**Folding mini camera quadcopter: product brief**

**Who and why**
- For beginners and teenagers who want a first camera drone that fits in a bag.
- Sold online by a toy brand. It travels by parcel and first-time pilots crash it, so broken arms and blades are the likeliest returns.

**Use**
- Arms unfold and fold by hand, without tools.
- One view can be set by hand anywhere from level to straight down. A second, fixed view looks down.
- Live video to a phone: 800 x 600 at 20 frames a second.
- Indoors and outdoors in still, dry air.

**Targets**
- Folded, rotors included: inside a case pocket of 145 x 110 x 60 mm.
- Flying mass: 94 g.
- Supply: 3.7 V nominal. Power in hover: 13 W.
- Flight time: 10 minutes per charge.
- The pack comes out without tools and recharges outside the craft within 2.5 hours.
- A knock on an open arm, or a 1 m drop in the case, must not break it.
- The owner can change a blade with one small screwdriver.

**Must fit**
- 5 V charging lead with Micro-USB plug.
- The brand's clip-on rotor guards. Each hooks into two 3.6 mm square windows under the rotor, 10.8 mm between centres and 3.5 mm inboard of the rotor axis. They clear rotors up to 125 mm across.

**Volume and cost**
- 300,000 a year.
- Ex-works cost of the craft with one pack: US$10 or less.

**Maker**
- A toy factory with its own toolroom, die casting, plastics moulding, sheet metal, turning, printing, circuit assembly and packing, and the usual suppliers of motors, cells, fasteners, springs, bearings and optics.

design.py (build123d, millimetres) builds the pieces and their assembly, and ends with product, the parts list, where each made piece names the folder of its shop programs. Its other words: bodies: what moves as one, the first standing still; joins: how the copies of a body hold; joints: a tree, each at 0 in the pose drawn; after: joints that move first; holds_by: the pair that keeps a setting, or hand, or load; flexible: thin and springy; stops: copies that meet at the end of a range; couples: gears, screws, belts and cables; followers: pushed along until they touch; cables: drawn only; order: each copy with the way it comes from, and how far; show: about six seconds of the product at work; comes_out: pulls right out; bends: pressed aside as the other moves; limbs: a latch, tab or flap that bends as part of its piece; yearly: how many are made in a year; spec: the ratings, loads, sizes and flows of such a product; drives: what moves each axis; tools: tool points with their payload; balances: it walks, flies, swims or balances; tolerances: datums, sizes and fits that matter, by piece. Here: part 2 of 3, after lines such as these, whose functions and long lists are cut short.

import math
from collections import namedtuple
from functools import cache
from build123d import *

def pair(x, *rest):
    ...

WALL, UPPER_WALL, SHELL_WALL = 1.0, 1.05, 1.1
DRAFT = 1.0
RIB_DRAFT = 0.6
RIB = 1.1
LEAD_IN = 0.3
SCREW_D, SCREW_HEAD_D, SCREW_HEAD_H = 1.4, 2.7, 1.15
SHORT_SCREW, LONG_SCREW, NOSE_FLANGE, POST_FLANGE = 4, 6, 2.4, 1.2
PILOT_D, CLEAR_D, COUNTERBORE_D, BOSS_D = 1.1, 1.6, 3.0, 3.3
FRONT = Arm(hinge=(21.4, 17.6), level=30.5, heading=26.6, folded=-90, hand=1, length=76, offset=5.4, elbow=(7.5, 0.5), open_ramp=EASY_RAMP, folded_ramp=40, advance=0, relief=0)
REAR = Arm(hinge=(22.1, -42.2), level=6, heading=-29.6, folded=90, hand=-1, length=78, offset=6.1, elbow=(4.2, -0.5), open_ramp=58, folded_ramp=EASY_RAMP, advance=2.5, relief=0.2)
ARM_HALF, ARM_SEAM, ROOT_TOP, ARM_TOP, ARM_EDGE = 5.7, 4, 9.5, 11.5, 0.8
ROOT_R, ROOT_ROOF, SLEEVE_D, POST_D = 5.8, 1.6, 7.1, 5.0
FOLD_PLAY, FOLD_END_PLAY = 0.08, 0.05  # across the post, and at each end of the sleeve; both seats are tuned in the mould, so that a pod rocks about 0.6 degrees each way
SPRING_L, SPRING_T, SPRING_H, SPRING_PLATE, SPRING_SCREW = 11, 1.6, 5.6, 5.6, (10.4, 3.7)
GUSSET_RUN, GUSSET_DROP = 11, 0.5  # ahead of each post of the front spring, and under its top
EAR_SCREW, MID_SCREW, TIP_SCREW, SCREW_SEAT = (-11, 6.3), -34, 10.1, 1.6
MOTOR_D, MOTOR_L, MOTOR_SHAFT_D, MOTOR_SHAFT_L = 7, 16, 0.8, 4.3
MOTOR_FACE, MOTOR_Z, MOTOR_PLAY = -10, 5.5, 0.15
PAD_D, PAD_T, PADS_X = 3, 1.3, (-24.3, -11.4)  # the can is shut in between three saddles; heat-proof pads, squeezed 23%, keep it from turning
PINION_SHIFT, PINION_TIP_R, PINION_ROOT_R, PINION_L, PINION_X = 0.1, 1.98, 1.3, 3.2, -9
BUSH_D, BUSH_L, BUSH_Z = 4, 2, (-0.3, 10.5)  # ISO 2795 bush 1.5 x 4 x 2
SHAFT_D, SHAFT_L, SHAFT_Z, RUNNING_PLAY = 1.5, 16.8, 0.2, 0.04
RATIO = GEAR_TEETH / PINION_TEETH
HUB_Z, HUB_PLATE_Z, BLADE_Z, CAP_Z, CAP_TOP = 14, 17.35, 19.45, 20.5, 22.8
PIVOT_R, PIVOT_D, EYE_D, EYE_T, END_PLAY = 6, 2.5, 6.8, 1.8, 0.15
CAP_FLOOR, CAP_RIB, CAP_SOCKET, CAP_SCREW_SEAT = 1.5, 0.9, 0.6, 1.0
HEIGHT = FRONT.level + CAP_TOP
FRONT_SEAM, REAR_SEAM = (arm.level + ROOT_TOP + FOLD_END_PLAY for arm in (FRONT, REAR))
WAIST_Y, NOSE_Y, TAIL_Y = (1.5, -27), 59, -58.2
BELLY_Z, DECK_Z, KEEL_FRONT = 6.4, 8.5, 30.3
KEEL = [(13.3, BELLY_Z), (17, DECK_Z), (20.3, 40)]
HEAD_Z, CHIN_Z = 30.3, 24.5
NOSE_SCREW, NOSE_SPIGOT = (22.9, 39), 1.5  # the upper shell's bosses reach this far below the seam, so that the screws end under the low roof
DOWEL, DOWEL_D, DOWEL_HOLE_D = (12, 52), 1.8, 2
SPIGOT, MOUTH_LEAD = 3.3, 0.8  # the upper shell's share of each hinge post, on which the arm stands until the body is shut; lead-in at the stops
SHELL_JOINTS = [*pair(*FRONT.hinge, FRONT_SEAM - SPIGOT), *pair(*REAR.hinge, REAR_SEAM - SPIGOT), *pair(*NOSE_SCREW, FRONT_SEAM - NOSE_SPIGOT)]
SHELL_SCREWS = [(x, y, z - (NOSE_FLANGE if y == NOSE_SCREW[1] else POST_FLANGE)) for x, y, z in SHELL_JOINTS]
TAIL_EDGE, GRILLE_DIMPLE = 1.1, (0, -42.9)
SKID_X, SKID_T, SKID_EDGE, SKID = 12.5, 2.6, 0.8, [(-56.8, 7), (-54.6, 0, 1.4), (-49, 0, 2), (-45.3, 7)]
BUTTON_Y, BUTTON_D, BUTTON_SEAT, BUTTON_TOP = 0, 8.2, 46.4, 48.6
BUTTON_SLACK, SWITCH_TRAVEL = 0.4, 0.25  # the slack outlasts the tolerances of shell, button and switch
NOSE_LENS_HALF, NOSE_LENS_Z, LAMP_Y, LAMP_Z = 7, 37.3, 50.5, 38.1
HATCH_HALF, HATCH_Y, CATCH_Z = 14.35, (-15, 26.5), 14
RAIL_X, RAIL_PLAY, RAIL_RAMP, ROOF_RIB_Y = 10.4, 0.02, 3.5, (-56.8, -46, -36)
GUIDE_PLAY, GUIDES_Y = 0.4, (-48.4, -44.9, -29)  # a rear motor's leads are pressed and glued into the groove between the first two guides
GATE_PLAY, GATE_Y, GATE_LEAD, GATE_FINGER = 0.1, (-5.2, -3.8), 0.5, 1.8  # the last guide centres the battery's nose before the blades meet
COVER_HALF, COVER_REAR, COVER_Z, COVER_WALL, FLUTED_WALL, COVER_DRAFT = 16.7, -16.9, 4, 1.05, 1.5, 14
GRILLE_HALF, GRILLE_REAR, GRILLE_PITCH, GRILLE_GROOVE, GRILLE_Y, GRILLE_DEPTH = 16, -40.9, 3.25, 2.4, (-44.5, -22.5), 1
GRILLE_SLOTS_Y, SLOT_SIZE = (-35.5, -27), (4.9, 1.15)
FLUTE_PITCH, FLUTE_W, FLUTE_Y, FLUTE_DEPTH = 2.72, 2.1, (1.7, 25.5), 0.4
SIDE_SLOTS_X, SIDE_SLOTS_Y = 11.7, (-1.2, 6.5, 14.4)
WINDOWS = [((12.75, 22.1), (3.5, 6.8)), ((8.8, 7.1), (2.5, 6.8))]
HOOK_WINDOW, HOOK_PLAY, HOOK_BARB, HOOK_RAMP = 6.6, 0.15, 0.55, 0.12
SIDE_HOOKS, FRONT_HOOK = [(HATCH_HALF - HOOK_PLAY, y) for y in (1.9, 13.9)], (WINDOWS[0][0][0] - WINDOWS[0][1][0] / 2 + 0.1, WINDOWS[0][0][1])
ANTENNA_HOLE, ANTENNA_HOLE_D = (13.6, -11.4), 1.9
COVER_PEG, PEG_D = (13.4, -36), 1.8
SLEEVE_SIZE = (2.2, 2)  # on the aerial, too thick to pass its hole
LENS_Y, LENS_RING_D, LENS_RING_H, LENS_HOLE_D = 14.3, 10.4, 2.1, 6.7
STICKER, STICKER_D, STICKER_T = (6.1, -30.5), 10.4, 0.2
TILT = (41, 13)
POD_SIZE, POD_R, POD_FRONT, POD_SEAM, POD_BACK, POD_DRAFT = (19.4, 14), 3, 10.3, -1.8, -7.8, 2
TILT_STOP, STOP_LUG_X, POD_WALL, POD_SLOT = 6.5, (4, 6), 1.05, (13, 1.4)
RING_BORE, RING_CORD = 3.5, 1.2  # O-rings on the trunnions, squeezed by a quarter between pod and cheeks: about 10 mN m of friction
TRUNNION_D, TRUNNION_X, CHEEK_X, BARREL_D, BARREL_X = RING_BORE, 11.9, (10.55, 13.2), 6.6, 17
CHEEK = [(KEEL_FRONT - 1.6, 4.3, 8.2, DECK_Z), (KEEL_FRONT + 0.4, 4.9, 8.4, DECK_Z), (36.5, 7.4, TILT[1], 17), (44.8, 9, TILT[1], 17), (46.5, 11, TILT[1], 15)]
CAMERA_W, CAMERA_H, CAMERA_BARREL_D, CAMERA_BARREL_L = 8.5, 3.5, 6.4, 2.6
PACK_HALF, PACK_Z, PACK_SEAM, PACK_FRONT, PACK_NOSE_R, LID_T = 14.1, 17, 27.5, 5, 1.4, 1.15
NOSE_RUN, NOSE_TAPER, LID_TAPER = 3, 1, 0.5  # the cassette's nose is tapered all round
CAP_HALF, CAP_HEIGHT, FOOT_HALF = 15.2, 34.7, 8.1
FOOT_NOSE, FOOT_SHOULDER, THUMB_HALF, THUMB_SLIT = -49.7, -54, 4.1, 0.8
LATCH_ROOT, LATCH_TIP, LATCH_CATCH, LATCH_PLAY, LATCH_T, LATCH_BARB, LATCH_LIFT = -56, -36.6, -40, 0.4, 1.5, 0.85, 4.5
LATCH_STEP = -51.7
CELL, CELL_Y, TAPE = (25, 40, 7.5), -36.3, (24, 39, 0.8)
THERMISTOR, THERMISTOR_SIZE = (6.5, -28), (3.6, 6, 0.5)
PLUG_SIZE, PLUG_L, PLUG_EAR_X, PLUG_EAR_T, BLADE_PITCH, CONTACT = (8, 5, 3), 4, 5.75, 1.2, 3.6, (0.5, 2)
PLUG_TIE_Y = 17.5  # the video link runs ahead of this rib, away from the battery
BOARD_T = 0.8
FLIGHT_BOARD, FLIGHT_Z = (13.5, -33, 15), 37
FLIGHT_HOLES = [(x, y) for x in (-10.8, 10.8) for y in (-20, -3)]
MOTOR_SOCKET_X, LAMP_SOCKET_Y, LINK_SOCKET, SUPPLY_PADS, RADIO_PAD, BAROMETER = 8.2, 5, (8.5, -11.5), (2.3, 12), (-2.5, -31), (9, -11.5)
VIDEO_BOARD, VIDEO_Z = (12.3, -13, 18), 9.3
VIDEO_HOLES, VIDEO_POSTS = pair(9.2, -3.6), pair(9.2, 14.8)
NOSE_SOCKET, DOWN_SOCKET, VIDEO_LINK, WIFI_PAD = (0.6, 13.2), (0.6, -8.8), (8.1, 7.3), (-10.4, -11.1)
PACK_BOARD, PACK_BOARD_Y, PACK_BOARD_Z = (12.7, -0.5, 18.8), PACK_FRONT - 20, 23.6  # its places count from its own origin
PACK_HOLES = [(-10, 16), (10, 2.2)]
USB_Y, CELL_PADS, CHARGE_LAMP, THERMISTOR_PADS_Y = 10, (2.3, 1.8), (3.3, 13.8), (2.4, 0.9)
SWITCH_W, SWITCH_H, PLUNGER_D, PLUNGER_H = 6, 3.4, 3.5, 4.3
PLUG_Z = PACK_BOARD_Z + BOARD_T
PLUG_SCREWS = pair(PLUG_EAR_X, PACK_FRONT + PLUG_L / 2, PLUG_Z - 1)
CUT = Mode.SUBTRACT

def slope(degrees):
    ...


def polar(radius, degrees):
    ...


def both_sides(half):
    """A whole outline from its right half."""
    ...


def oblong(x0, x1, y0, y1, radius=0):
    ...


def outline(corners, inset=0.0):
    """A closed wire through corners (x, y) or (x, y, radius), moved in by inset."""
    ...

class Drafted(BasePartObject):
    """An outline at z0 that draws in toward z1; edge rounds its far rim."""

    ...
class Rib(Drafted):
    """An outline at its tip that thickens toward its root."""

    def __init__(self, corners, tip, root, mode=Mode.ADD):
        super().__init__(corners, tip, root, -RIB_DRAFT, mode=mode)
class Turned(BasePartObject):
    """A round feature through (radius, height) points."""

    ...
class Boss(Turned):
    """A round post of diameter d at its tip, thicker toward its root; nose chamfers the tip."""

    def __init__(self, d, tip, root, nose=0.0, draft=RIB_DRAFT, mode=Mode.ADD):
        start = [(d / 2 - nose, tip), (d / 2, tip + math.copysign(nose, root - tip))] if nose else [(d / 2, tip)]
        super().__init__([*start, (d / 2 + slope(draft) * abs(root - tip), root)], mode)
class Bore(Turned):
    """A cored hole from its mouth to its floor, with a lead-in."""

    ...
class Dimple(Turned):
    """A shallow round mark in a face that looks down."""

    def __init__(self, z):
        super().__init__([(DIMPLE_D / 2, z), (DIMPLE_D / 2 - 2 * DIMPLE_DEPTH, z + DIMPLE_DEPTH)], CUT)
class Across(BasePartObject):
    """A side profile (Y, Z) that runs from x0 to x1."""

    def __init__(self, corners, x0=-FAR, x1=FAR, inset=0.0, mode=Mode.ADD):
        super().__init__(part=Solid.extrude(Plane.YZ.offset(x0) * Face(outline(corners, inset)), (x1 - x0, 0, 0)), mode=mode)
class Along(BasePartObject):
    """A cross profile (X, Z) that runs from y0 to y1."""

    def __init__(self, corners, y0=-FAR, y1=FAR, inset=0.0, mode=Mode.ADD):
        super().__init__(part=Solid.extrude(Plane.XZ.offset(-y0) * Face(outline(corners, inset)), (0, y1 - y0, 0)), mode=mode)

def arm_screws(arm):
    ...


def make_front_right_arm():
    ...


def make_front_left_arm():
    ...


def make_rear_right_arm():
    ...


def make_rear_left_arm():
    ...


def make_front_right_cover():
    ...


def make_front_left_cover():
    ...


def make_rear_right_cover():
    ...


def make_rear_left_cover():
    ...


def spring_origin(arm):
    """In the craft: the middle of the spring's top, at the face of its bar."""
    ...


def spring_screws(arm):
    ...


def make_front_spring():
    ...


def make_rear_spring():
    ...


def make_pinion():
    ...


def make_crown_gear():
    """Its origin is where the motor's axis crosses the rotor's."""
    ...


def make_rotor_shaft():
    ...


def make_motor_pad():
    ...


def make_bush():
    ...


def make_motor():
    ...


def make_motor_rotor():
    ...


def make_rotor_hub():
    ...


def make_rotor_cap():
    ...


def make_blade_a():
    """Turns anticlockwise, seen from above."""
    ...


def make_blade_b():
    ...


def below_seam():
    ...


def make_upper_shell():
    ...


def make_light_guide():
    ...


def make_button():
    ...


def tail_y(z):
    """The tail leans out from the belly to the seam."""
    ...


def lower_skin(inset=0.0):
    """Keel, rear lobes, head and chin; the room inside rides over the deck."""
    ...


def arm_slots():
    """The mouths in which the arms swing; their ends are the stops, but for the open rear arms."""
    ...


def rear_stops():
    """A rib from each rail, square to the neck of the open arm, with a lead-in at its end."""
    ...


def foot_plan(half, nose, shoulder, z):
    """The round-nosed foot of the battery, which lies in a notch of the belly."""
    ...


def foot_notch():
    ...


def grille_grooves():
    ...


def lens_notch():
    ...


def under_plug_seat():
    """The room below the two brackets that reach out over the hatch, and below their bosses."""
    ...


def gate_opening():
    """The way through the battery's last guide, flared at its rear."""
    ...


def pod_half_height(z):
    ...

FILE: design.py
def make_lower_shell():
    deck, pivot_y, pivot_z = DECK_Z + SHELL_WALL, *TILT
    bar = spring_origin(REAR).position
    with BuildPart() as plug_seat:  # the plug comes up between the two bosses, and its ears are screwed under them
        for x, y, z in PLUG_SCREWS:
            Rib(oblong(x - RIB / 2, x + RIB / 2, y, KEEL_FRONT - 0.5), CHIN_Z + SHELL_WALL, DECK_Z + 0.5)
            Rib(oblong(x - RIB / 2, x + RIB / 2, y, PLUG_TIE_Y), z + SHORT_SCREW + 0.2, CHIN_Z)
            with Locations((x, y)):
                Boss(BOSS_D, z + SHORT_SCREW + 0.6, z)
                Bore(PILOT_D, z + PLUG_EAR_T, z + SHORT_SCREW + 0.6)
        Rib(oblong(-PLUG_EAR_X, PLUG_EAR_X, PLUG_TIE_Y, PLUG_TIE_Y + RIB), PLUG_Z, DECK_Z + 0.5)
        add(under_plug_seat(), mode=CUT)
    with BuildPart() as rail:  # the battery's nose climbs a ramp at the door, and another after the spring
        top, start, resumes = PACK_Z - RAIL_PLAY, TAIL_Y + 1.7, bar.Y + SPRING_PLATE + 0.4
        Rib(oblong(-RIB / 2, RIB / 2, TAIL_Y, bar.Y - 1.2), top, BELLY_Z)
        Rib(oblong(-RIB / 2, RIB / 2, resumes, HATCH_Y[0] - 0.5), top, DECK_Z + 0.5)
        for before, y in ((TAIL_Y - 1, start), (resumes - 1, resumes)):
            Across([(before, REAR_SEAM - 0.1), (y, REAR_SEAM - 0.1), (y + RAIL_RAMP, top), (before, top)], mode=CUT)
    with BuildPart() as gussets:  # brace the front spring's tall posts against the cam's push along the leaves
        for x, y, z in spring_screws(FRONT):
            top, toe = z - RIB - GUSSET_DROP, y + GUSSET_RUN
            Rib(oblong(x - RIB / 2, x + RIB / 2, y, toe), top, CHIN_Z)
        Across([(y + BOSS_D / 2 + WALL, top), (toe, CHIN_Z + WALL), (toe + 1, CHIN_Z + WALL), (toe + 1, top)], mode=CUT)
    with BuildPart() as inside:
        for arm, seam in ((FRONT, FRONT_SEAM), (REAR, REAR_SEAM)):
            floor = arm.level + ARM_SEAM - FOLD_END_PLAY
            with Locations(*pair(*arm.hinge)):
                Boss(POST_D, seam - SPIGOT, floor, LEAD_IN, 0)
                Boss(SLEEVE_D, floor, floor - 4.5)
        with Locations(*pair(*NOSE_SCREW)):
            Boss(COUNTERBORE_D + 2 * RIB, FRONT_SEAM - NOSE_SPIGOT, HEAD_Z)
        with Locations(*pair(*DOWEL)):
            Boss(DOWEL_HOLE_D + 2 * RIB, FRONT_SEAM, CHIN_Z)
        for arm, root in ((FRONT, CHIN_Z), (REAR, DECK_Z)):
            for x, y, z in spring_screws(arm):
                with Locations((x, y)):
                    Boss(BOSS_D - 0.2, z - RIB, root)
        with Locations(*pair(RAIL_X, 0)):
            add(rail.part)
        add([rear_stops(), gussets.part])
        for side in (1, -1):
            Rib(oblong(side * (PACK_HALF - GATE_FINGER), side * 21, *GATE_Y), PACK_SEAM + LID_T + 2, DECK_Z)
            for face, y0, y1 in [*((x, y - 3, y + 3) for x, y in SIDE_HOOKS), (FRONT_HOOK[0], FRONT_HOOK[1] - 2.5, KEEL_FRONT)]:  # catches of the belly cover's hooks
                Rib(oblong(side * (face + HOOK_PLAY), side * (face + HOOK_PLAY + RIB), y0, y1), CATCH_Z, DECK_Z)
        add(lower_skin(WALL / 2), mode=Mode.INTERSECT)
    with BuildPart() as skid:
        Across(SKID, -2, 2)
        Rib(oblong(-SKID_T / 2, SKID_T / 2, -60, -40), -1, 8, mode=Mode.INTERSECT)
        fillet([edge for face in skid.faces() if abs(face.normal_at().X) > 0.9 for edge in face.edges() if edge.center().Z < BELLY_Z], SKID_EDGE)
    with BuildPart() as shell:
        add(lower_skin())
        add(below_seam(), mode=Mode.INTERSECT)
        add([lower_skin(SHELL_WALL), arm_slots(), foot_notch(), grille_grooves()], mode=CUT)
        # Seat of the belly cover
        Drafted(both_sides([(GRILLE_HALF + 0.15, GRILLE_REAR - 0.15), (GRILLE_HALF + 0.15, COVER_REAR - 0.15), (20, COVER_REAR - 0.15), (20, 35)]), DECK_Z, 0, 0, mode=CUT)
        # Hatch over the video board, and opening whose rear edge holds the battery's latch
        Drafted(both_sides([(8.6, LATCH_CATCH), (8.6, HATCH_Y[0]), (HATCH_HALF - 0.1, HATCH_Y[0]), (HATCH_HALF - 0.1, HATCH_Y[1])]), DECK_Z - 0.5, deck + 0.5, 0, mode=CUT)
        add([inside.part, plug_seat.part])
        add(gate_opening(), mode=CUT)
        with Locations(GRILLE_DIMPLE):
            Dimple(BELLY_Z + GRILLE_DEPTH)
        with Locations(*pair(SKID_X, 0)):
            add(skid.part)
        # Fingers that keep the camera's trunnions in their seats, and the rib that ends its tilt both ways
        for side in (1, -1):
            Rib(oblong(side * (CHEEK_X[0] + 0.25), side * (TRUNNION_X - 0.05), pivot_y - 1.5, pivot_y + 1.5), pivot_z + TRUNNION_D / 2 + 0.15, CHIN_Z + WALL / 2)
        stop_y, stop_z = pivot_y + TILT_STOP, pivot_z + pod_half_height(TILT_STOP) + 0.02
        Rib(oblong(-STOP_LUG_X[1], STOP_LUG_X[1], stop_y, stop_y + 1.2), stop_z, CHIN_Z + WALL / 2)
        Rib(oblong(-RIB / 2, RIB / 2, stop_y + 1, stop_y + 3.6), stop_z + 0.6, CHIN_Z + WALL / 2)
        with Locations(*pair(*COVER_PEG)):
            Bore(PEG_D + 0.25, DECK_Z, deck + 0.01, 0.2)
        for x, y, z in spring_screws(FRONT) + spring_screws(REAR):
            with Locations((x, y)):
                Bore(PILOT_D, z - RIB, z - SHORT_SCREW - 1.5)
        for (x, y, z), (*_, seat) in zip(SHELL_JOINTS, SHELL_SCREWS):
            with Locations((x, y)):
                Bore(COUNTERBORE_D, seat - 7, seat, 0, RIB_DRAFT)
                Bore(CLEAR_D, seat, z, 0)
        with Locations(*pair(*DOWEL)):
            Bore(DOWEL_HOLE_D, FRONT_SEAM, FRONT_SEAM - 5.6)
        add(lens_notch(), mode=CUT)
    return shell.part


def make_nose_lens():
    inner = NOSE_Y - WALL - 0.13
    with BuildPart() as lens:
        with BuildSketch(Plane.XY.offset(NOSE_LENS_Z)):
            Polygon(*both_sides([(NOSE_LENS_HALF + 1, inner - 1.1), (NOSE_LENS_HALF + 1, inner - 0.03), (NOSE_LENS_HALF, inner - 0.03), (NOSE_LENS_HALF, NOSE_Y)]), align=None)
        extrude(amount=FRONT_SEAM - NOSE_LENS_Z - FOLD_END_PLAY)
    return lens.part


def make_nose_lamp():
    with BuildPart() as lamp:
        Turned([(1.9, 0), (1.9, 1), (1.5, 1), (1.5, 5.2)])
        fillet(lamp.edges().sort_by(Axis.Z)[-1], 1.45)
        with Locations(*pair(1.25, 0, -2)):
            Box(0.5, 0.5, 4)
    return lamp.part


# ---------------------------------------------------------------- Belly cover and cameras

@cache
def belly_skin(inset=0.0):
    with BuildPart() as skin:
        Drafted(oblong(-COVER_HALF, COVER_HALF, COVER_REAR, KEEL_FRONT), DECK_Z + bool(inset), COVER_Z + inset, COVER_DRAFT,
                inset - slope(COVER_DRAFT) * bool(inset), edge=0 if inset else 0.5)
    return skin.part


@cache
def hook_windows():
    with BuildPart() as windows:
        for face, y in [*SIDE_HOOKS, FRONT_HOOK]:
            for side in (1, -1):
                y0, y1 = y - HOOK_WINDOW / 2, y + HOOK_WINDOW / 2
                Rib(oblong(side * face, side * (face + 1.05), y0, y1), CATCH_Z + HOOK_RAMP + 0.1, 2)
                if (face, y) in SIDE_HOOKS:
                    Drafted(oblong(side * 15, side * 19, y0, y1), DECK_Z - 1.4, 2, -RIB_DRAFT, -0.2)
    return windows.part


@cache
def barrel_windows():
    with BuildPart() as windows:
        for side in (1, -1):
            Rib(oblong(side * 13, side * 15.4, TILT[0] - 1.9, TILT[0] + 1.9), TILT[1] + 1, 5)
            Rib(oblong(side * 13.1, side * 15.4, TILT[0] - 3.5, TILT[0] + 3.5), TILT[1] - 1.7, 5)
    return windows.part


@cache
def trunnion_seats():
    y, z = TILT
    r = TRUNNION_D / 2 + 0.1
    with BuildPart() as seats:
        with BuildSketch(Plane.YZ):
            with Locations((y, z)):
                Circle(r)
                Polygon((-r, 0), (r, 0), (r + 0.1, 3.5), (r + 0.7, 4.5), (-r - 0.7, 4.5), (-r - 0.1, 3.5), align=None)
        extrude(amount=TRUNNION_X + 1, both=True)
        Rib(oblong(-TRUNNION_X - 0.15, TRUNNION_X + 0.15, y - 4, y + 4), z - 2, z + 5, mode=Mode.INTERSECT)
    return seats.part


@cache
def cable_notch():
    with BuildPart() as notch:
        Rib(oblong(-4.5, 4.5, KEEL_FRONT - 2.5, KEEL_FRONT + 2), DECK_Z - 1.9, DECK_Z + 3)
    return notch.part


@cache
def plate_pocket():
    """Cores the plate ahead of the grille to an even wall."""
    with BuildPart() as pocket:
        Drafted(oblong(-KEEL[0][0], KEEL[0][0], GRILLE_Y[1] + WALL, COVER_REAR, 0.5), DECK_Z, BELLY_Z + COVER_WALL)
    return pocket.part


def make_belly_cover():
    floor, (pivot_y, pivot_z) = COVER_Z + FLUTED_WALL, TILT
    with BuildPart() as cheek:
        sections = []
        for y, low, crest, high in CHEEK:
            lean = lambda z: abs(z - crest) * slope(1.2)
            ring = [(CHEEK_X[0] + lean(z), y, z) for z in (low, crest, high)] + [(CHEEK_X[1] - lean(z), y, z) for z in (high, crest, low)]
            sections.append(Wire.make_polygon(ring))
        add(Solid.make_loft(sections, ruled=True))
        with Locations(Pos(0, pivot_y, pivot_z) * Rot(Y=90)):
            Turned([(BARREL_D / 2, CHEEK_X[1] - 0.6), (BARREL_D / 2, BARREL_X - 0.8), (BARREL_D / 2 - 0.6, BARREL_X - 0.2), (0.5, BARREL_X)])
        Along([(CHEEK_X[0], CHEEK[2][3] - 1), (CHEEK_X[0] + 0.6, CHEEK[2][3]), (CHEEK_X[0], CHEEK[2][3])], mode=CUT)  # leads the friction ring in
        mirror(about=Plane.YZ)
    with BuildPart() as hook:  # its barb locks; a blade through the window frees it
        barb, tip = HOOK_PLAY + HOOK_BARB, CATCH_Z + 2.1
        Along([(-1.3, COVER_Z + 0.5), (-0.12, COVER_Z + 0.5), (0.02, CATCH_Z), (barb, CATCH_Z + HOOK_RAMP), (barb, CATCH_Z + 0.7), (-0.1, tip), (-1, tip)], -3, 3)
        Rib(oblong(-4, 4, -2.2, 2.2), tip + 0.5, COVER_Z, mode=Mode.INTERSECT)
    with BuildPart() as cover:
        add(belly_skin())
        Along(both_sides([KEEL[0], (GRILLE_HALF, DECK_Z - WALL), (GRILLE_HALF, DECK_Z)]), GRILLE_REAR, COVER_REAR + 1)
        add(cheek.part)
        add([belly_skin(COVER_WALL), plate_pocket(), grille_grooves(), hook_windows(), barrel_windows(), trunnion_seats()], mode=CUT)
        Drafted(oblong(-9, 9, FLUTE_Y[0] - 1, FLUTE_Y[1] + 1), COVER_Z + COVER_WALL, floor, 45)  # backs the flutes
        for k in range(6):
            x = (k - 2.5) * FLUTE_PITCH
            for y0, y1 in ((FLUTE_Y[0], LENS_Y - 5.2), (LENS_Y + 5.2, FLUTE_Y[1])) if 0 < k < 5 else (FLUTE_Y,):
                Drafted(oblong(x - FLUTE_W / 2, x + FLUTE_W / 2, y0, y1, FLUTE_W / 2 - 0.05), COVER_Z, COVER_Z + FLUTE_DEPTH, 42, mode=CUT)
        with Locations((0, LENS_Y)):
            Turned([(LENS_RING_D / 2 - 0.9, COVER_Z - LENS_RING_H), (LENS_RING_D / 2 - 0.3, COVER_Z - LENS_RING_H + 0.5), (LENS_RING_D / 2, COVER_Z + 0.6)])
            with Locations(*pair(LENS_RING_D / 2 + 0.5, 0)):
                Boss(2, COVER_Z - 1.3, COVER_Z + 0.6, 0.4)
            add(camera_frame(floor - 0.1, floor + 1.8))
            Bore(LENS_HOLE_D, floor, 0, 0)
        with BuildSketch(Plane.XY.offset(COVER_Z - 1)):
            with Locations(*(p for y in SIDE_SLOTS_Y for p in pair(SIDE_SLOTS_X, y)), *pair(2.5 * FLUTE_PITCH, LENS_Y + 5)):
                SlotOverall(*SLOT_SIZE, rotation=90)
            with Locations(*((0, y) for y in GRILLE_SLOTS_Y)):
                with GridLocations(GRILLE_PITCH, 0, 5, 1):
                    SlotOverall(*SLOT_SIZE, rotation=90)
            for place, size in WINDOWS:
                with Locations(*pair(*place)):
                    Rectangle(*size)
            with Locations(*pair(*ANTENNA_HOLE)):
                Circle(ANTENNA_HOLE_D / 2)
        extrude(amount=DECK_Z, mode=CUT)
        with Locations(*(Rot(Z=turn) * Pos(face, way * y) for face, y in [*SIDE_HOOKS, FRONT_HOOK] for turn, way in ((0, 1), (180, -1)))):
            add(hook.part)
        # Pegs, posts of the video board, and way for the flat cable
        with Locations(*pair(*COVER_PEG)):
            Boss(PEG_D, DECK_Z + SHELL_WALL, DECK_Z, LEAD_IN)
        with Locations(*VIDEO_POSTS):
            Boss(PEG_D, VIDEO_Z, COVER_Z + 0.5)
        with Locations(*VIDEO_HOLES):
            Boss(BOSS_D, VIDEO_Z, COVER_Z + 0.5)
            Bore(PILOT_D, VIDEO_Z, COVER_Z + COVER_WALL)
        add(cable_notch(), mode=CUT)
    return cover.part


@cache
def camera_frame(root, tip, reach=RIB):
    """The square pocket of a camera module; two of its sides may reach out to a wall."""
    half = CAMERA_W / 2 + 0.12
    with BuildPart() as frame:
        Rib(oblong(-half - RIB, half + RIB, -half - reach, half + reach), tip, root)
        Rib(oblong(-half, half, -half, half), root, tip, mode=CUT)
    return frame.part


POD_PLAN = oblong(-POD_SIZE[0] / 2, POD_SIZE[0] / 2, -POD_SIZE[1] / 2, POD_SIZE[1] / 2, POD_R)
POD_FLOOR = POD_FRONT - 1 - POD_WALL
POD_CAMERA_Z = POD_FRONT - 1 - CAMERA_BARREL_L


def make_pod_front():
    """Z is the line of sight, X the tilt axis."""
    with BuildPart() as pod:
        Drafted(POD_PLAN, 0, POD_FRONT, POD_DRAFT, edge=1)
        Drafted(POD_PLAN, POD_SEAM, 0, 0)
        with Locations(Rot(Y=90)):
            Turned([(TRUNNION_D / 2 - LEAD_IN, -TRUNNION_X), (TRUNNION_D / 2, LEAD_IN - TRUNNION_X), (TRUNNION_D / 2, TRUNNION_X - LEAD_IN), (TRUNNION_D / 2 - LEAD_IN, TRUNNION_X)])
        Drafted(POD_PLAN, 0, POD_FLOOR, POD_DRAFT, POD_WALL, mode=CUT)
        Drafted(POD_PLAN, POD_SEAM, 0, 0, POD_WALL, mode=CUT)
        add(camera_frame(POD_FLOOR + 0.1, POD_CAMERA_Z - 1.2, RIB + WALL / 2))
        Drafted(oblong(-4.6, 4.6, -4.6, 4.6), POD_CAMERA_Z, POD_FLOOR + 0.1, 0)
        Drafted(oblong(-6.9, 6.9, -4.3, 4.3, 1), POD_FRONT, POD_FRONT - 1, 20, mode=CUT)
        Bore(LENS_HOLE_D, POD_CAMERA_Z, POD_FRONT)
    return pod.part


def make_pod_back():
    x, y = (size / 2 - POD_WALL - 0.1 for size in POD_SIZE)
    with BuildPart() as pilots:  # ribs that reach into the front half
        for low, high, reach in ((POD_BACK, POD_SEAM, 0.8), (POD_SEAM, POD_SEAM + 1.2, 0)):
            Rib(oblong(x - 1.2, x + reach, -RIB / 2, RIB / 2), high, low)
            for side in (1, -1):
                Rib(oblong(5, 5 + RIB, side * (y - 1.2), side * (y + reach)), high, low)
        mirror(about=Plane.YZ)
        Drafted(POD_PLAN, POD_SEAM + 1.2, POD_BACK + POD_WALL / 2, 3, POD_WALL / 2, edge=2, mode=Mode.INTERSECT)
    with BuildPart() as pod:
        Drafted(POD_PLAN, POD_SEAM, POD_BACK, 3, edge=2.6)
        Drafted(POD_PLAN, POD_SEAM, POD_BACK + POD_WALL, 3, POD_WALL, edge=2.6 - POD_WALL, mode=CUT)
        add(pilots.part)
        for side in (1, -1):  # lugs beside the flat cable, which meet the stop rib when it looks down
            Rib(oblong(side * STOP_LUG_X[0], side * STOP_LUG_X[1], 0.04 - TILT_STOP, 1.3 - TILT_STOP), POD_BACK - 1, POD_BACK + 2.2)
        with BuildSketch(Plane.XY.offset(POD_BACK)):  # way for the flat cable
            SlotOverall(*POD_SLOT)
        extrude(amount=2, mode=CUT)
    return pod.part


def make_camera():
    """Looks along Z; its shoulder is at z = 0."""
    with BuildPart() as camera:
        Box(CAMERA_W, CAMERA_W, CAMERA_H, align=(Align.CENTER, Align.CENTER, Align.MAX))
        Turned([(CAMERA_BARREL_D / 2, 0), (CAMERA_BARREL_D / 2, CAMERA_BARREL_L - 0.2), (CAMERA_BARREL_D / 2 - 0.2, CAMERA_BARREL_L)])
        Turned([(2, CAMERA_BARREL_L), (1, CAMERA_BARREL_L - 0.6)], mode=CUT)
    return camera.part


def make_friction_ring():
    with BuildPart() as ring:
        Torus((RING_BORE + RING_CORD) / 2, RING_CORD / 2)
    return ring.part


def make_aerial_sleeve():
    with BuildPart() as sleeve:
        Cylinder(SLEEVE_SIZE[0] / 2, SLEEVE_SIZE[1], align=(Align.CENTER, Align.CENTER, Align.MIN))
        Hole(0.25)
    return sleeve.part


def make_sticker():
    with BuildPart() as sticker:
        Cylinder(STICKER_D / 2, STICKER_T, align=(Align.CENTER, Align.CENTER, Align.MIN))
    return sticker.part


# ---------------------------------------------------------------- Battery

PACK_REAR = TAIL_Y + 0.2
PACK_NOSE = [(PACK_HALF, PACK_FRONT - NOSE_RUN), (PACK_HALF - NOSE_TAPER, PACK_FRONT, PACK_NOSE_R)]
PACK_PLAN = both_sides([(PACK_HALF, PACK_REAR), *PACK_NOSE])
PACK_PEGS = [(x, PACK_BOARD_Y + y) for x, y in PACK_HOLES]
LATCH_Z = DECK_Z + SHELL_WALL + 0.05


@cache
def pack_notches():
    """Mouths of the Micro-USB B socket and of the battery socket."""
    with BuildPart() as notches:
        Rib(oblong(PACK_HALF - 1.6, PACK_HALF + 2, PACK_BOARD_Y + USB_Y - 4.2, PACK_BOARD_Y + USB_Y + 4.2), PLUG_Z - 0.4, PACK_SEAM + 1)
        Rib(oblong(-PLUG_SIZE[0] / 2 - 0.15, PLUG_SIZE[0] / 2 + 0.15, PACK_FRONT - 1.6, PACK_FRONT + 2), PLUG_Z - 0.1, PACK_SEAM + 1)
    return notches.part


def foot_block(top):
    """The plan of the foot, from the belly up to that height."""
    return Solid.make_loft([foot_plan(FOOT_HALF - 0.1, FOOT_NOSE + lean, FOOT_SHOULDER + lean, z) for lean, z in ((0, BELLY_Z), (slope(DRAFT) * (top - BELLY_Z), top))], ruled=True)


@cache
def latch_room(side):
    """The room between the foot and the closed floor; it widens toward that side."""
    floor = PACK_Z - slope(RIB_DRAFT) * (RAIL_X - RIB)
    profile = [(tail_y(BELLY_Z) + 1.1, BELLY_Z + LATCH_T), (LATCH_TIP + 1, BELLY_Z + LATCH_T), (LATCH_TIP + 1, floor), (PACK_REAR + 1.35, floor)]
    return Solid.make_loft([Plane.YZ.offset(side * x) * outline(profile, -slope(RIB_DRAFT) * x) for x in (0, 45)], ruled=True)


@cache
def pack_body(inset=0.0):
    with BuildPart() as body:
        Drafted(PACK_PLAN, PACK_SEAM, PACK_Z + inset, inset=inset)
        split(bisect_by=Plane((0, PACK_FRONT - NOSE_RUN, PACK_Z), z_dir=(0, -NOSE_TAPER, NOSE_RUN)).offset(inset))
    return body.part


def make_battery_tray():
    low, catch, barb, top = REAR_SEAM + 0.2, LATCH_CATCH + LATCH_PLAY, DECK_Z + SHELL_WALL - LATCH_BARB, LATCH_Z + LATCH_T
    lean, edge, wide = slope(DRAFT) * THUMB_HALF, BELLY_Z + TAIL_EDGE, PACK_HALF - 0.4
    with BuildPart() as cap:
        Across([(TAIL_Y, low), (TAIL_Y - 0.3, PACK_SEAM), (TAIL_Y - 0.2, CAP_HEIGHT), (TAIL_Y + 0.95, CAP_HEIGHT), (TAIL_Y + 1.1, PACK_SEAM), (TAIL_Y + 0.95, low)])
        Along(both_sides([(CAP_HALF - 0.15, low), (CAP_HALF, PACK_SEAM), (CAP_HALF - 0.08, CAP_HEIGHT - 1.3), (CAP_HALF - 1.3, CAP_HEIGHT)]), mode=Mode.INTERSECT)
        Drafted(oblong(-wide, wide, TAIL_Y + 0.5, PACK_REAR + 2), PACK_Z + 0.5, low)
    with BuildPart() as heel:
        Across([(tail_y(BELLY_Z), BELLY_Z), (TAIL_Y, low), (TAIL_Y + 0.3, PACK_Z + 0.5), (PACK_REAR + 2, PACK_Z + 0.5), (PACK_REAR + 2, BELLY_Z)])
        Rib(oblong(0.1 - FOOT_HALF, FOOT_HALF - 0.1, -60, -50), BELLY_Z, PACK_Z + 1, mode=Mode.INTERSECT)
    with BuildPart() as latch:  # the thumb pad runs on over the deck, and its barb drops into the deck's opening
        add(foot_block(top))
        Across([(FOOT_SHOULDER, LATCH_Z), (catch, LATCH_Z), (catch, barb), (catch + 0.5, barb), (LATCH_TIP, LATCH_Z + 0.2), (LATCH_TIP, top), (FOOT_SHOULDER, top)], -THUMB_HALF - 1, THUMB_HALF + 1)
        Drafted([(-THUMB_HALF, LATCH_STEP + lean), (0, LATCH_STEP), (THUMB_HALF, LATCH_STEP + lean), (THUMB_HALF, 0), (-THUMB_HALF, 0)], BELLY_Z, top, 0, mode=Mode.INTERSECT)
        Along([(-THUMB_HALF, 0), (THUMB_HALF, 0), (THUMB_HALF, top - lean), (0, top), (-THUMB_HALF, top - lean)], mode=Mode.INTERSECT)
    with BuildPart() as foot:
        add(foot_block(BELLY_Z + LATCH_T))
        split(bisect_by=Plane.XZ.offset(-tail_y(BELLY_Z) - 0.5), keep=Keep.BOTTOM)
        with BuildSketch(Plane.XY.offset(BELLY_Z)):
            with Locations(*pair(THUMB_HALF + THUMB_SLIT / 2, LATCH_ROOT)):
                Rectangle(THUMB_SLIT, 10, align=(Align.CENTER, Align.MIN))
        extrude(amount=LATCH_T, mode=CUT)
        for k in range(4):  # thumb ribs
            y = FOOT_NOSE - 1.3 - 1.6 * k
            Drafted(oblong(-3.2, 3.2, y - 0.4, y + 0.4, 0.35), BELLY_Z, BELLY_Z - 0.4, 15)
    with BuildPart() as tray:
        add([pack_body(), cap.part, heel.part, foot.part])
        Drafted(oblong(-RAIL_X, RAIL_X, PACK_REAR + 1, LATCH_TIP + 0.9), PACK_Z + 0.5, PACK_Z - 0.3, 0)
        add([pack_body(WALL), pack_notches(), latch_room(1), latch_room(-1)], mode=CUT)
        Across([(tail_y(edge) - 1, edge + 1), (tail_y(edge) - 1, 0), (tail_y(edge) + edge, 0)], mode=CUT)
        add(latch.part)
        with Locations(*(p for peg in PACK_PEGS for p in pair(*peg))):
            Boss(2.6, PACK_BOARD_Z, PACK_Z + WALL / 2)
        with Locations(*PACK_PEGS):
            Boss(1.4, PLUG_Z + 0.8, PACK_BOARD_Z, LEAD_IN)
    return tray.part


def make_battery_lid():
    rear = TAIL_Y + 1.2
    with BuildPart() as lid:
        Drafted(both_sides([(PACK_HALF, rear), *PACK_NOSE]), PACK_SEAM, PACK_SEAM + LID_T, edge=0.3)
        split(bisect_by=Plane((0, PACK_FRONT, PACK_SEAM + LID_T - LID_TAPER), z_dir=(0, -NOSE_TAPER, -NOSE_RUN)))
        for side in (1, -1):  # tongues that locate it for welding
            for y0, y1 in ((rear + 2, rear + 10), (PACK_BOARD_Y - 9, PACK_BOARD_Y - 1)):
                Drafted(oblong(side * (PACK_HALF - WALL - 0.1), side * (PACK_HALF - WALL - 0.1 - LID_T), y0, y1), PACK_SEAM, PACK_SEAM - 1, 3)
        with Locations(*PACK_PEGS):
            Boss(3.4, PLUG_Z, PACK_SEAM)
            Bore(BOARD_HOLE_D, PLUG_Z, PLUG_Z + 2)
        with Locations((CHARGE_LAMP[0], PACK_BOARD_Y + CHARGE_LAMP[1])):
            Bore(1.6, PACK_SEAM, PACK_SEAM + LID_T, 0)
    return lid.part


def make_cell():
    with BuildPart() as cell:
        Box(*CELL, align=(Align.CENTER, Align.CENTER, Align.MIN))
        fillet(cell.edges().filter_by(Axis.Y), 1.5)
    return cell.part


def make_cell_tape():
    with BuildPart() as tape:
        Box(*TAPE, align=(Align.CENTER, Align.CENTER, Align.MIN))
    return tape.part


def make_cell_thermistor():
    with BuildPart() as thermistor:
        Box(*THERMISTOR_SIZE, align=(Align.CENTER, Align.CENTER, Align.MIN))
    return thermistor.part


def make_battery_socket():
    """Its mouth is at y = 0. Each slot is a funnel that ends between sprung contacts, drawn as a blade holds them open."""
    thick, high = CONTACT
    with BuildPart() as socket:
        Box(*PLUG_SIZE, align=(Align.CENTER, Align.MAX, Align.MIN))
        with Locations(*pair(BLADE_PITCH / 2, 0, PLUG_SIZE[2] / 2)):
            add(Solid.make_loft([Plane.XZ.offset(depth) * outline(oblong(-(thick + side) / 2, (thick + side) / 2, -(high + up) / 2, (high + up) / 2))
                                 for depth, side, up in ((0, 1.3, 0.7), (1.8, RUNNING_PLAY, 0.4), (4.2, RUNNING_PLAY, 0.4))], ruled=True), mode=CUT)
    return socket.part


def make_battery_plug():
    """A body with two screw ears and two pointed blades; its face is at y = 0."""
    (thick, high), tall = CONTACT, PLUG_SIZE[2] + 2
    with BuildPart() as plug:
        Box(PLUG_SIZE[0], PLUG_L, tall, align=(Align.CENTER, Align.MIN, Align.CENTER))
        chamfer(plug.edges().filter_by(Axis.Y).group_by(Axis.Z)[-1], 0.5)
        with BuildSketch(Plane.XY.offset(-tall / 2)):
            with Locations((0, PLUG_L / 2)):
                RectangleRounded(2 * PLUG_EAR_X + BOSS_D, PLUG_L, 0.6)
                with Locations(*pair(PLUG_EAR_X, 0)):
                    Circle(CLEAR_D / 2, mode=CUT)
        extrude(amount=PLUG_EAR_T)
        with Locations(*pair(BLADE_PITCH / 2, 0)):
            add(Solid.make_loft([Plane.XZ.offset(-y) * outline(oblong(-thick * share / 2, thick * share / 2, -high * share / 2, high * share / 2))
                                 for y, share in ((-3.8, 0.3), (-2.6, 1), (5.6, 1))], ruled=True))
    return plug.part


# ---------------------------------------------------------------- Boards and small bought parts

BOARD_CORNER, BOARD_HOLE_D = 1.5, 1.6


def bare_board(size, holes):
    half, rear, front = size
    with BuildPart() as board:
        with BuildSketch():
            with Locations((0, (rear + front) / 2)):
                RectangleRounded(2 * half, front - rear, BOARD_CORNER)
            with Locations(*holes):
                Circle(BOARD_HOLE_D / 2, mode=CUT)
        extrude(amount=BOARD_T)
    return board.part


def make_flight_board():
    return bare_board(FLIGHT_BOARD, FLIGHT_HOLES)


def make_video_board():
    return bare_board(VIDEO_BOARD, VIDEO_HOLES)


def make_battery_board():
    return bare_board(PACK_BOARD, PACK_HOLES)


def make_switch():
    with BuildPart() as switch:
        Box(SWITCH_W, SWITCH_W, SWITCH_H, align=(Align.CENTER, Align.CENTER, Align.MIN))
        Bore(PLUNGER_D + 0.1, SWITCH_H, 2 - SWITCH_TRAVEL, 0)
    return switch.part


def make_switch_plunger():
    with BuildPart() as plunger:
        Turned([(PLUNGER_D / 2, 2), (PLUNGER_D / 2, PLUNGER_H)])
    return plunger.part


def make_screw(length):
    """Pan-head tapping screw with a cross recess."""
    with BuildPart() as screw:
        Turned([(0.15, -length), (SCREW_D / 2, 1.1 - length), (SCREW_D / 2, 0), (SCREW_HEAD_D / 2, 0), (SCREW_HEAD_D / 2, SCREW_HEAD_H)])
        fillet(screw.edges().sort_by(Axis.Z)[-1], 0.5)
        with PolarLocations(0, 2, angular_range=180):
            Along([(-0.85, SCREW_HEAD_H), (-0.25, 0.3), (0.25, 0.3), (0.85, SCREW_HEAD_H)], -0.2, 0.2, mode=CUT)
    return screw.part


# ---------------------------------------------------------------- Assembly

ON_BACK = Pos(Z=HEIGHT) * Rot(Y=180)
PACK_TRAVEL, TILT_RANGE, BLADE_SWING = 66, 90, (-120, 124)
STOW_HUB, STOW_BLADE = 58, 166  # degrees from the arm's line, toward its outer side
# Each rotor hovers at 6050 turns a minute, 2.5 mN m and 1 A, and lifts 41 g at 7500; the motor's 1.8 A gives 4.5 mN m through the gears.
# With 0.08 ohm in the supply and 0.08 in each motor's leads and switch, full throttle lifts 1.55 times the weight on a full cell and 1.3 times at 3.7 V
RATED_TORQUE, PEAK_TORQUE, FULL_RPM = 0.0027, 0.0045, 7500

class Corner(namedtuple("Corner", "name arm side spin hub_angle blade_angles")):
    """One arm with its rotor. side: 1 right, -1 left; spin: 1 anticlockwise from above."""

    @property
    def hand(self):
        return self.arm.hand * self.side

    @property
    def heading(self):
        return 90 + self.side * (self.arm.heading - 90)

    @property
    def swing(self):
        return abs(self.arm.folded - self.arm.heading)

    @property
    def root(self):
        return ON_BACK * Pos(self.side * self.arm.hinge[0], self.arm.hinge[1], self.arm.level) * Rot(Z=self.heading)

    @property
    def pod(self):
        return self.root * Pos(self.arm.length, self.hand * self.arm.offset)

    @property
    def motor(self):
        return self.pod * Pos(MOTOR_FACE, 0, MOTOR_Z) * Rot(Y=90)

    @property
    def hub(self):
        return self.pod * Rot(Z=self.hub_angle - self.heading)

    @property
    def blades(self):
        return [self.hub * Rot(Z=180 * k) * Pos(PIVOT_R, 0, BLADE_Z) * Rot(Z=angle) for k, angle in enumerate(self.blade_angles)]


CORNERS = [Corner("front right", FRONT, 1, 1, 7, (105, 25)), Corner("front left", FRONT, -1, -1, 196, (47, -42)),
           Corner("rear right", REAR, 1, -1, 118, (85, -19)), Corner("rear left", REAR, -1, 1, 119, (49, -70))]
POD_PLACE = ON_BACK * Pos(0, *TILT) * Rot(X=-90)
SWITCH_PLACE = ON_BACK * Pos(0, BUTTON_Y, FLIGHT_Z + BOARD_T)
AERIAL_EXIT = pair(*ANTENNA_HOLE)[1]
CELL_Z = PACK_Z + WALL + TAPE[2]
FROM_BELOW = Rot(X=180)

if __name__ == "__main__":
    short_screw, long_screw, bush, camera, ring = make_screw(SHORT_SCREW), make_screw(LONG_SCREW), make_bush(), make_camera(), make_friction_ring()
    motor, motor_rotor, pinion, gear, shaft = make_motor(), make_motor_rotor(), make_pinion(), make_crown_gear(), make_rotor_shaft()
    hub, cap, blade_a, blade_b, pad = make_rotor_hub(), make_rotor_cap(), make_blade_a(), make_blade_b(), make_motor_pad()
    assembly = Compound(children=[
        ON_BACK * make_upper_shell(),  # Upper shell-1
        ON_BACK * make_lower_shell(),  # Lower shell-1
        ON_BACK * make_light_guide(),  # Light guide-1
        ON_BACK * make_nose_lens(),  # Nose lens-1
        ON_BACK * Pos(0, LAMP_Y, LAMP_Z) * Rot(X=-90) * make_nose_lamp(),  # Nose lamp-1
        ON_BACK * Pos(0, BUTTON_Y) * make_button(),  # Button-1
        ON_BACK * Pos(Z=FLIGHT_Z) * make_flight_board(),  # Flight board-1
        SWITCH_PLACE * make_switch(),  # Switch-1
        SWITCH_PLACE * make_switch_plunger(),  # Switch plunger-1
        ON_BACK * Pos(0, PACK_FRONT + 0.02, PLUG_Z + PLUG_SIZE[2] / 2) * make_battery_plug(),  # Battery plug-1
        ON_BACK * spring_origin(FRONT) * make_front_spring(),  # Front spring-1
        ON_BACK * spring_origin(REAR) * make_rear_spring(),  # Rear spring-1
        *[ON_BACK * Pos(*place) * FROM_BELOW * long_screw for place in SHELL_SCREWS],  # Long screw
        *[c.pod * Pos(*place, SCREW_SEAT) * FROM_BELOW * long_screw for c in CORNERS for place in arm_screws(c.arm)],  # Long screw
        *[ON_BACK * Pos(*place, VIDEO_Z + BOARD_T) * short_screw for place in VIDEO_HOLES],  # Short screw
        *[c.hub * Pos(Z=CAP_Z + CAP_SCREW_SEAT) * short_screw for c in CORNERS],  # Short screw
        *[ON_BACK * Pos(*place) * FROM_BELOW * short_screw for place in PLUG_SCREWS],  # Short screw
        *[ON_BACK * Pos(*place, FLIGHT_Z) * FROM_BELOW * short_screw for place in FLIGHT_HOLES],  # Short screw
        *[ON_BACK * Pos(*place) * short_screw for place in spring_screws(FRONT) + spring_screws(REAR)],  # Short screw
        ON_BACK * make_belly_cover(),  # Belly cover-1
        ON_BACK * Pos(*STICKER, BELLY_Z) * FROM_BELOW * make_sticker(),  # Sticker-1
        ON_BACK * Pos(Z=VIDEO_Z) * make_video_board(),  # Video board-1
        ON_BACK * Pos(*AERIAL_EXIT, COVER_Z + COVER_WALL) * make_aerial_sleeve(),  # Aerial sleeve-1
        ON_BACK * Pos(0, LENS_Y, COVER_Z + FLUTED_WALL) * FROM_BELOW * camera,  # Camera-1
        POD_PLACE * Pos(Z=POD_CAMERA_Z) * camera,  # Camera-2
        POD_PLACE * make_pod_front(),  # Pod front-1
        POD_PLACE * make_pod_back(),  # Pod back-1
        *[POD_PLACE * Pos(*place) * Rot(Y=90) * ring for place in pair((POD_SIZE[0] / 2 + CHEEK_X[0]) / 2, 0)],  # Friction ring
        ON_BACK * make_battery_tray(),  # Battery tray-1
        ON_BACK * make_battery_lid(),  # Battery lid-1
        ON_BACK * Pos(0, CELL_Y, PACK_Z + WALL) * make_cell_tape(),  # Cell tape-1
        ON_BACK * Pos(0, CELL_Y, CELL_Z) * make_cell(),  # Cell-1
        ON_BACK * Pos(*THERMISTOR, CELL_Z + CELL[2]) * make_cell_thermistor(),  # Cell thermistor-1
        ON_BACK * Pos(0, PACK_BOARD_Y, PACK_BOARD_Z) * make_battery_board(),  # Battery board-1
        ON_BACK * Pos(0, PACK_FRONT - 0.1, PLUG_Z) * make_battery_socket(),  # Battery socket-1
        CORNERS[0].root * make_front_right_arm(),  # Front right arm-1
        CORNERS[1].root * make_front_left_arm(),  # Front left arm-1
        CORNERS[2].root * make_rear_right_arm(),  # Rear right arm-1
        CORNERS[3].root * make_rear_left_arm(),  # Rear left arm-1
        CORNERS[0].root * make_front_right_cover(),  # Front right cover-1
        CORNERS[1].root * make_front_left_cover(),  # Front left cover-1
        CORNERS[2].root * make_rear_right_cover(),  # Rear right cover-1
        CORNERS[3].root * make_rear_left_cover(),  # Rear left cover-1
        *[c.pod * Pos(x, 0, WALL) * FROM_BELOW * pad for c in CORNERS for x in PADS_X],  # Motor pad
        *[c.pod * Pos(Z=z) * bush for c in CORNERS for z in BUSH_Z],  # Bush
        *[c.motor * motor for c in CORNERS],  # Motor
        *[c.motor * motor_rotor for c in CORNERS],  # Motor rotor
        *[c.motor * Pos(Z=PINION_X - MOTOR_FACE) * pinion for c in CORNERS],  # Pinion
        *[c.pod * Pos(Z=MOTOR_Z) * gear for c in CORNERS],  # Crown gear
        *[c.pod * Pos(Z=SHAFT_Z) * shaft for c in CORNERS],  # Rotor shaft
        *[c.hub * hub for c in CORNERS],  # Rotor hub
        *[c.hub * cap for c in CORNERS],  # Rotor cap
        *[place * blade_a for c in CORNERS if c.spin > 0 for place in c.blades],  # Blade A
        *[place * blade_b for c in CORNERS if c.spin < 0 for place in c.blades],  # Blade B
    ])


# ---------------------------------------------------------------- Product

def at(frame, x=0, y=0, z=0):
    return [round(v, 3) for v in (frame * Pos(x, y, z)).position]


def way(frame, x=0, y=0, z=0):
    return [round(v, 5) for v in (frame * Pos(x, y, z)).position - frame.position]


def copies(name, first, count):
    return [f"{name}-{first + k}" for k in range(count)]


def cable(d, finish, *legs):
    """Each leg is a body, its frame and points in that frame."""
    points = [(body, Vector(at(frame, *p))) for body, frame, *some in legs for p in some]
    steps = [(b[1] - a[1]).normalized() for a, b in zip(points, points[1:])]
    ways = [steps[0], *((a + b).normalized() for a, b in zip(steps, steps[1:])), steps[-1]]
    return {"d": d, "finish": finish, "through": [[body, list(p), list(w)] for (body, p), w in zip(points, ways)]}


def motor_lead(c, lane, colour):
    """From the motor's tail along the arm, round the hinge sleeve, out of the root with a slack loop, to its socket."""
    arm, z, groove = c.arm, 6.4 + lane * 0.4, (SLEEVE_D / 2 + ROOT_R - WALL) / 2
    tail, turn = arm.length + MOTOR_FACE - MOTOR_L, 140 - lane * 7
    inside = [(tail, arm.offset + lane * 1.2, MOTOR_Z + lane * 0.6), (tail - 3, arm.offset + 1.2 + lane * 0.8, z), (arm.length + MID_SCREW, arm.offset + 3.1, z), (16, arm.offset + 2.5, z),
              (10, arm.offset + 1.4, z), (5, 4.8, z), (*polar(groove, 75), z), (*polar(groove, turn - 32), z + 0.1), (*polar(groove, turn - 4), z + 1.2), (*polar(groove + 0.1, turn + 10), ROOT_TOP + 0.5)]
    x, level = MOTOR_SOCKET_X + lane, FLIGHT_Z - 2.5
    if arm is FRONT:
        z = arm.level + 12.4 + lane * 0.5
        body = [(17.4, 20.6 - lane * 0.6, z), (18, 24.3, z), (14.5, 26.5 - lane * 0.5, z - 0.8), (x + 1, 24.5, arm.level + 8.3), (x, 20, level), (x, FLIGHT_BOARD[2] - 2, level)]
    else:
        y = (GUIDES_Y[0] + RIB + GUIDES_Y[1]) / 2 + lane * 0.4
        body = [(18.4 + lane * 0.45, -45.2, 16.9), (19.2 + lane * 0.5, -48.4 - lane * 0.4, 16.9), (17.3, -49.4 - lane * 0.45, 16.8), (16.2, y - 1.6, 16.9 - lane * 0.4), (16.15, y, 19.4),
                (15.75, y, 26), (15.45, y, 32), (14, y, 36), (11 + lane * 0.4, y + 1.6, 36.6), (x + 0.4, -38, level), (x, FLIGHT_BOARD[1] + 2, level)]
    return cable(0.8, f"{colour} plastic", (f"{c.name} arm", c.root, *((x, c.hand * y, z) for x, y, z in inside)), ("body", ON_BACK, *((c.side * x, y, z) for x, y, z in body)))


def link_lead(lane, colour):
    """Round the flight board's edge, forward over its top, and down ahead of the plug's seat with slack for the belly cover."""
    (x0, y0), (x1, y1), near = LINK_SOCKET, VIDEO_LINK, lane * 0.55
    return cable(0.5, colour, ("body", ON_BACK, (x0 + 1, y0 + lane, 35.5), (13.4, y0 + lane, 35.5), (15.8, y0 + 0.7 + lane * 0.8, 37.4 - lane * 0.3), (15.8, -7 + lane * 0.3, 40.5 - near),
                               (14.8, 0, 41.5 - near), (11, 8, 41.8 - near), (5.2 + lane * 0.3, 17, 41.2 - near), (3.2 + near, 23, 37), (2.8 + near, 24, 30), (1 + near, 26.5, 23),
                               (-1 + near, 25, 16), (0.5 + near, 19.5, 14.6), (4 + lane * 0.8, 13.5, 18), (x1 + lane, y1 + 1.8, 18.8), (x1 + lane, y1, 16.6), (x1 + lane, y1, 13.5)))


def on_side(side, *points):
    return [(side * x, y, z) for x, y, z in points]


UP, DOWN, AFT = way(ON_BACK, z=1), way(ON_BACK, z=-1), way(ON_BACK, y=-1)
GREY, BLACK = "#b9b7ab plastic", "#1b1b1b plastic"
MOTOR = "coreless brushed motor 716 3.7 V 1.8 A 50000 rpm, two clockwise and two anticlockwise"
SWITCH, CONNECTOR = "tact switch 6 x 6 x 4.3 SMD 12 V 50 mA", "two-blade battery connector 10 A"

POLES = ((1, "red plastic"), (-1, "black plastic"))
SHELL_SET = copies("Long screw", 1, len(SHELL_SCREWS))
VIDEO_SET, PLUG_SET, FLIGHT_SET, SPRING_SET = (copies("Short screw", first, count) for first, count in ((1, 2), (7, 2), (9, 4), (13, 4)))
BUTTON_TRAVEL = BUTTON_SLACK + SWITCH_TRAVEL

bodies, joins, joints, stops, couples, drives, bends, arm_groups, motor_leads = {}, [], [], [], [], [], [], [], []
for n, c in enumerate(CORNERS, 1):
    beam, cover = (f"{c.name.capitalize()} {part}-1" for part in ("arm", "cover"))
    arm, rotor, spindle, fold = (f"{c.name} {part}" for part in ("arm", "rotor", "motor", "fold"))
    screws = copies("Long screw", len(SHELL_SET) + 1 + sum(len(arm_screws(o.arm)) for o in CORNERS[:n - 1]), len(arm_screws(c.arm)))
    blades = copies("Blade A" if c.spin > 0 else "Blade B", 1 + 2 * sum(o.spin == c.spin for o in CORNERS[:n - 1]), 2)
    (lower_bush, upper_bush), pads = (copies(name, 2 * n - 1, 2) for name in ("Bush", "Motor pad"))
    can, winding, pinion, gear, shaft, hub, cap = (f"{name}-{n}" for name in ("Motor", "Motor rotor", "Pinion", "Crown gear", "Rotor shaft", "Rotor hub", "Rotor cap"))
    cap_screw, spring = f"Short screw-{2 + n}", "Front spring-1" if c.arm is FRONT else "Rear spring-1"
    bodies |= {arm: [beam, cover, lower_bush, upper_bush, can, *pads, *screws], rotor: [shaft, gear, hub, cap, cap_screw], spindle: [winding, pinion]}
    joins += [[lower_bush, cover, "press"], [upper_bush, beam, "press"], [pinion, winding, "press"], [gear, shaft, "press"], [hub, shaft, "press"], *([pad, cover, "glue"] for pad in pads)]
    joints += [{"name": fold, "type": "hinge", "on": "body", "moves": arm, "at": at(c.root, z=7), "axis": way(c.root, z=-c.hand), "range": [0, c.swing], "holds_by": [beam, spring]},
               {"name": rotor, "type": "hinge", "on": arm, "moves": rotor, "at": at(c.pod, z=BUSH_Z[1]), "axis": way(c.pod, z=c.spin)},
               {"name": spindle, "type": "hinge", "on": arm, "moves": spindle, "at": at(c.motor, z=-1), "axis": way(c.motor, z=-c.spin)}]
    for k, (blade, place, angle) in enumerate(zip(blades, c.blades, c.blade_angles), 1):
        bodies[f"{c.name} blade {k}"] = [blade]
        joints.append({"name": f"{c.name} blade {k}", "type": "hinge", "on": rotor, "moves": f"{c.name} blade {k}", "at": at(place), "axis": UP,
                       "range": sorted(c.spin * end - angle for end in BLADE_SWING), "holds_by": "load", "after": {f"{c.name} blade {3 - k}": -c.blade_angles[2 - k]}})
    stops += [{"joint": fold, "at": end, "between": [beam, "Lower shell-1"]} for end in (0, c.swing)]
    couples.append({"follows": spindle, "drive": rotor, "ratio": RATIO, "between": [pinion, gear]})
    drives.append({"joint": rotor, "by": [can, winding], "rated": RATED_TORQUE, "peak": PEAK_TORQUE, "speed": FULL_RPM * 6, "brake": False})
    bends.append([spring, beam])
    motor_leads += [motor_lead(c, lane, colour) for lane, colour in zip((-c.spin, c.spin), ("red", "blue") if c.spin > 0 else ("white", "black"))]
    arm_groups += [
        {"group": f"{c.name} spindle", "steps": [{"put": [shaft]}, {"put": [gear], "from": UP, "travel": 16}]},
        {"group": spindle, "steps": [{"put": [can, winding]}, {"put": [pinion], "from": way(c.motor, z=1), "travel": 6}]},
        {"group": f"{c.name} cover", "steps": [{"put": [cover]}, {"put": [lower_bush, *pads], "from": UP, "travel": 8}]},
        {"group": arm, "steps": [
            {"put": [beam]}, {"put": [upper_bush], "from": DOWN, "travel": 12}, {"put": [f"@{spindle}"], "from": DOWN, "travel": 12},
            {"put": [f"@{c.name} spindle"], "from": DOWN, "travel": 20}, {"put": [hub], "from": UP, "travel": 8},  # the shaft's collar stands on an anvil for this press
            {"put": [f"@{c.name} cover"], "from": DOWN, "travel": 10}, {"put": screws, "from": DOWN, "travel": 10},
            {"put": blades, "from": UP, "travel": 8}, {"put": [cap], "from": UP, "travel": 6}, {"put": [cap_screw], "from": UP, "travel": 8}]}]

# Blades flung out; blades laid back along the arms; rear arms folded, which must come before the front ones
FLUNG = {f"{c.name} blade {k}": -angle for c in CORNERS for k, angle in enumerate(c.blade_angles, 1)}
STOWED = {}
for c in CORNERS:
    hub_turn = (c.spin * (c.heading + c.hand * STOW_HUB - c.hub_angle)) % 360
    lies = [c.hand * (STOW_BLADE - STOW_HUB - 180 * k) for k in (0, 1)]
    STOWED[c.name] = {f"{c.name} rotor": hub_turn, **{f"{c.name} blade {k}": lie - angle for k, (lie, angle) in enumerate(zip(lies, c.blade_angles), 1)}}
for c, behind in zip(CORNERS, CORNERS[2:] + [None, None]):
    fold = next(joint for joint in joints if joint["name"] == f"{c.name} fold")
    fold["after"] = STOWED[c.name] | (STOWED[behind.name] | {f"{behind.name} fold": behind.swing} if behind else {})

product = {
    "name": "Folding camera quadcopter",
    "yearly": 300000,
    "balances": True,
    "pieces": {
        **{name: {"folder": name.lower().replace(" ", "_"), "material": material, "finish": finish} for material, finish, names in [
            ("ABS", GREY, ["Upper shell", "Lower shell", "Belly cover", "Button", "Pod front", "Pod back", "Battery tray", "Battery lid",
                           *(f"{c.name.capitalize()} {part}" for c in CORNERS for part in ("arm", "cover"))]),
            ("ABS", BLACK, ["Rotor cap"]),
            ("PP", BLACK, ["Blade A", "Blade B"]),
            ("PC", "clear", ["Light guide", "Nose lens"]),
            ("acetal (POM)", "white plastic", ["Pinion"]),
            ("acetal (POM)", BLACK, ["Crown gear", "Rotor hub"]),
            ("stainless steel 420", "stainless steel", ["Rotor shaft"]),
            ("card", "#efe9d4 plastic", ["Sticker"]),
            ("FR4", "green plastic", ["Flight board", "Video board", "Battery board"])] for name in names},
        **{f"{end} spring": {"folder": f"{end.lower()}_spring", "material": "acetal (POM)", "finish": "white plastic", "flexible": True} for end in ("Front", "Rear")},
        "Short screw": {"bought": f"TAPPING {SCREW_D}x{SHORT_SCREW}"},
        "Long screw": {"bought": f"TAPPING {SCREW_D}x{LONG_SCREW}"},
        "Motor pad": {"bought": f"self-adhesive silicone foot {PAD_D} x {PAD_T}", "material": "silicone", "finish": "black rubber", "grams": 0.01},
        "Cell tape": {"bought": "double-sided foam tape 24 x 39 x 0.8", "material": "foam", "finish": "black rubber", "grams": 0.1},
        "Aerial sleeve": {"bought": "neoprene sleeve 0.5 x 2.2 x 2", "material": "rubber CR", "finish": "black rubber", "grams": 0.01},
        "Friction ring": {"bought": f"ORING {RING_BORE}x{RING_CORD}"},
        "Nose lamp": {"bought": "LED 3", "finish": "clear"},
        "Bush": {"bought": "oil-filled sintered bronze bush 1.5 x 4 x 2", "material": "sintered bronze", "finish": "bronze", "grams": 0.14},
        "Motor": {"bought": MOTOR, "material": "steel", "finish": "chrome", "grams": 2.5},
        "Motor rotor": {"bought": MOTOR, "material": "steel", "finish": "steel", "grams": 0.5},
        "Camera": {"bought": "JPEG camera module OV2640 8.5 x 8.5 with lens and 24-way flat cable 50 long, 2.8 V 0.14 W", "finish": "black plastic", "grams": 0.5},
        "Cell": {"bought": "lithium polymer pouch cell 752540 3.7 V 500 mAh 25C", "finish": "aluminium", "grams": 13.5},
        "Cell thermistor": {"bought": "film NTC thermistor 10 kohm B3950 with leads", "finish": "#b5651d plastic", "grams": 0.03},
        "Switch": {"bought": SWITCH, "finish": "black plastic", "grams": 0.15},
        "Switch plunger": {"bought": SWITCH, "finish": "black plastic", "grams": 0.03},
        "Battery plug": {"bought": CONNECTOR + ", plug with screw ears", "finish": "white plastic", "grams": 0.35},
        "Battery socket": {"bought": CONNECTOR + ", socket", "finish": "white plastic", "grams": 0.3},
    },
    "bodies": {
        "body": ["Upper shell-1", "Lower shell-1"],
        "camera": ["Pod front-1", "Pod back-1", "Camera-2", *copies("Friction ring", 1, 2)],
        "battery": ["Battery tray-1", "Battery lid-1", "Cell-1", "Cell tape-1", "Cell thermistor-1", "Battery board-1", "Battery socket-1"],
        "button": ["Button-1"],
        "plunger": ["Switch plunger-1"],
        **bodies},
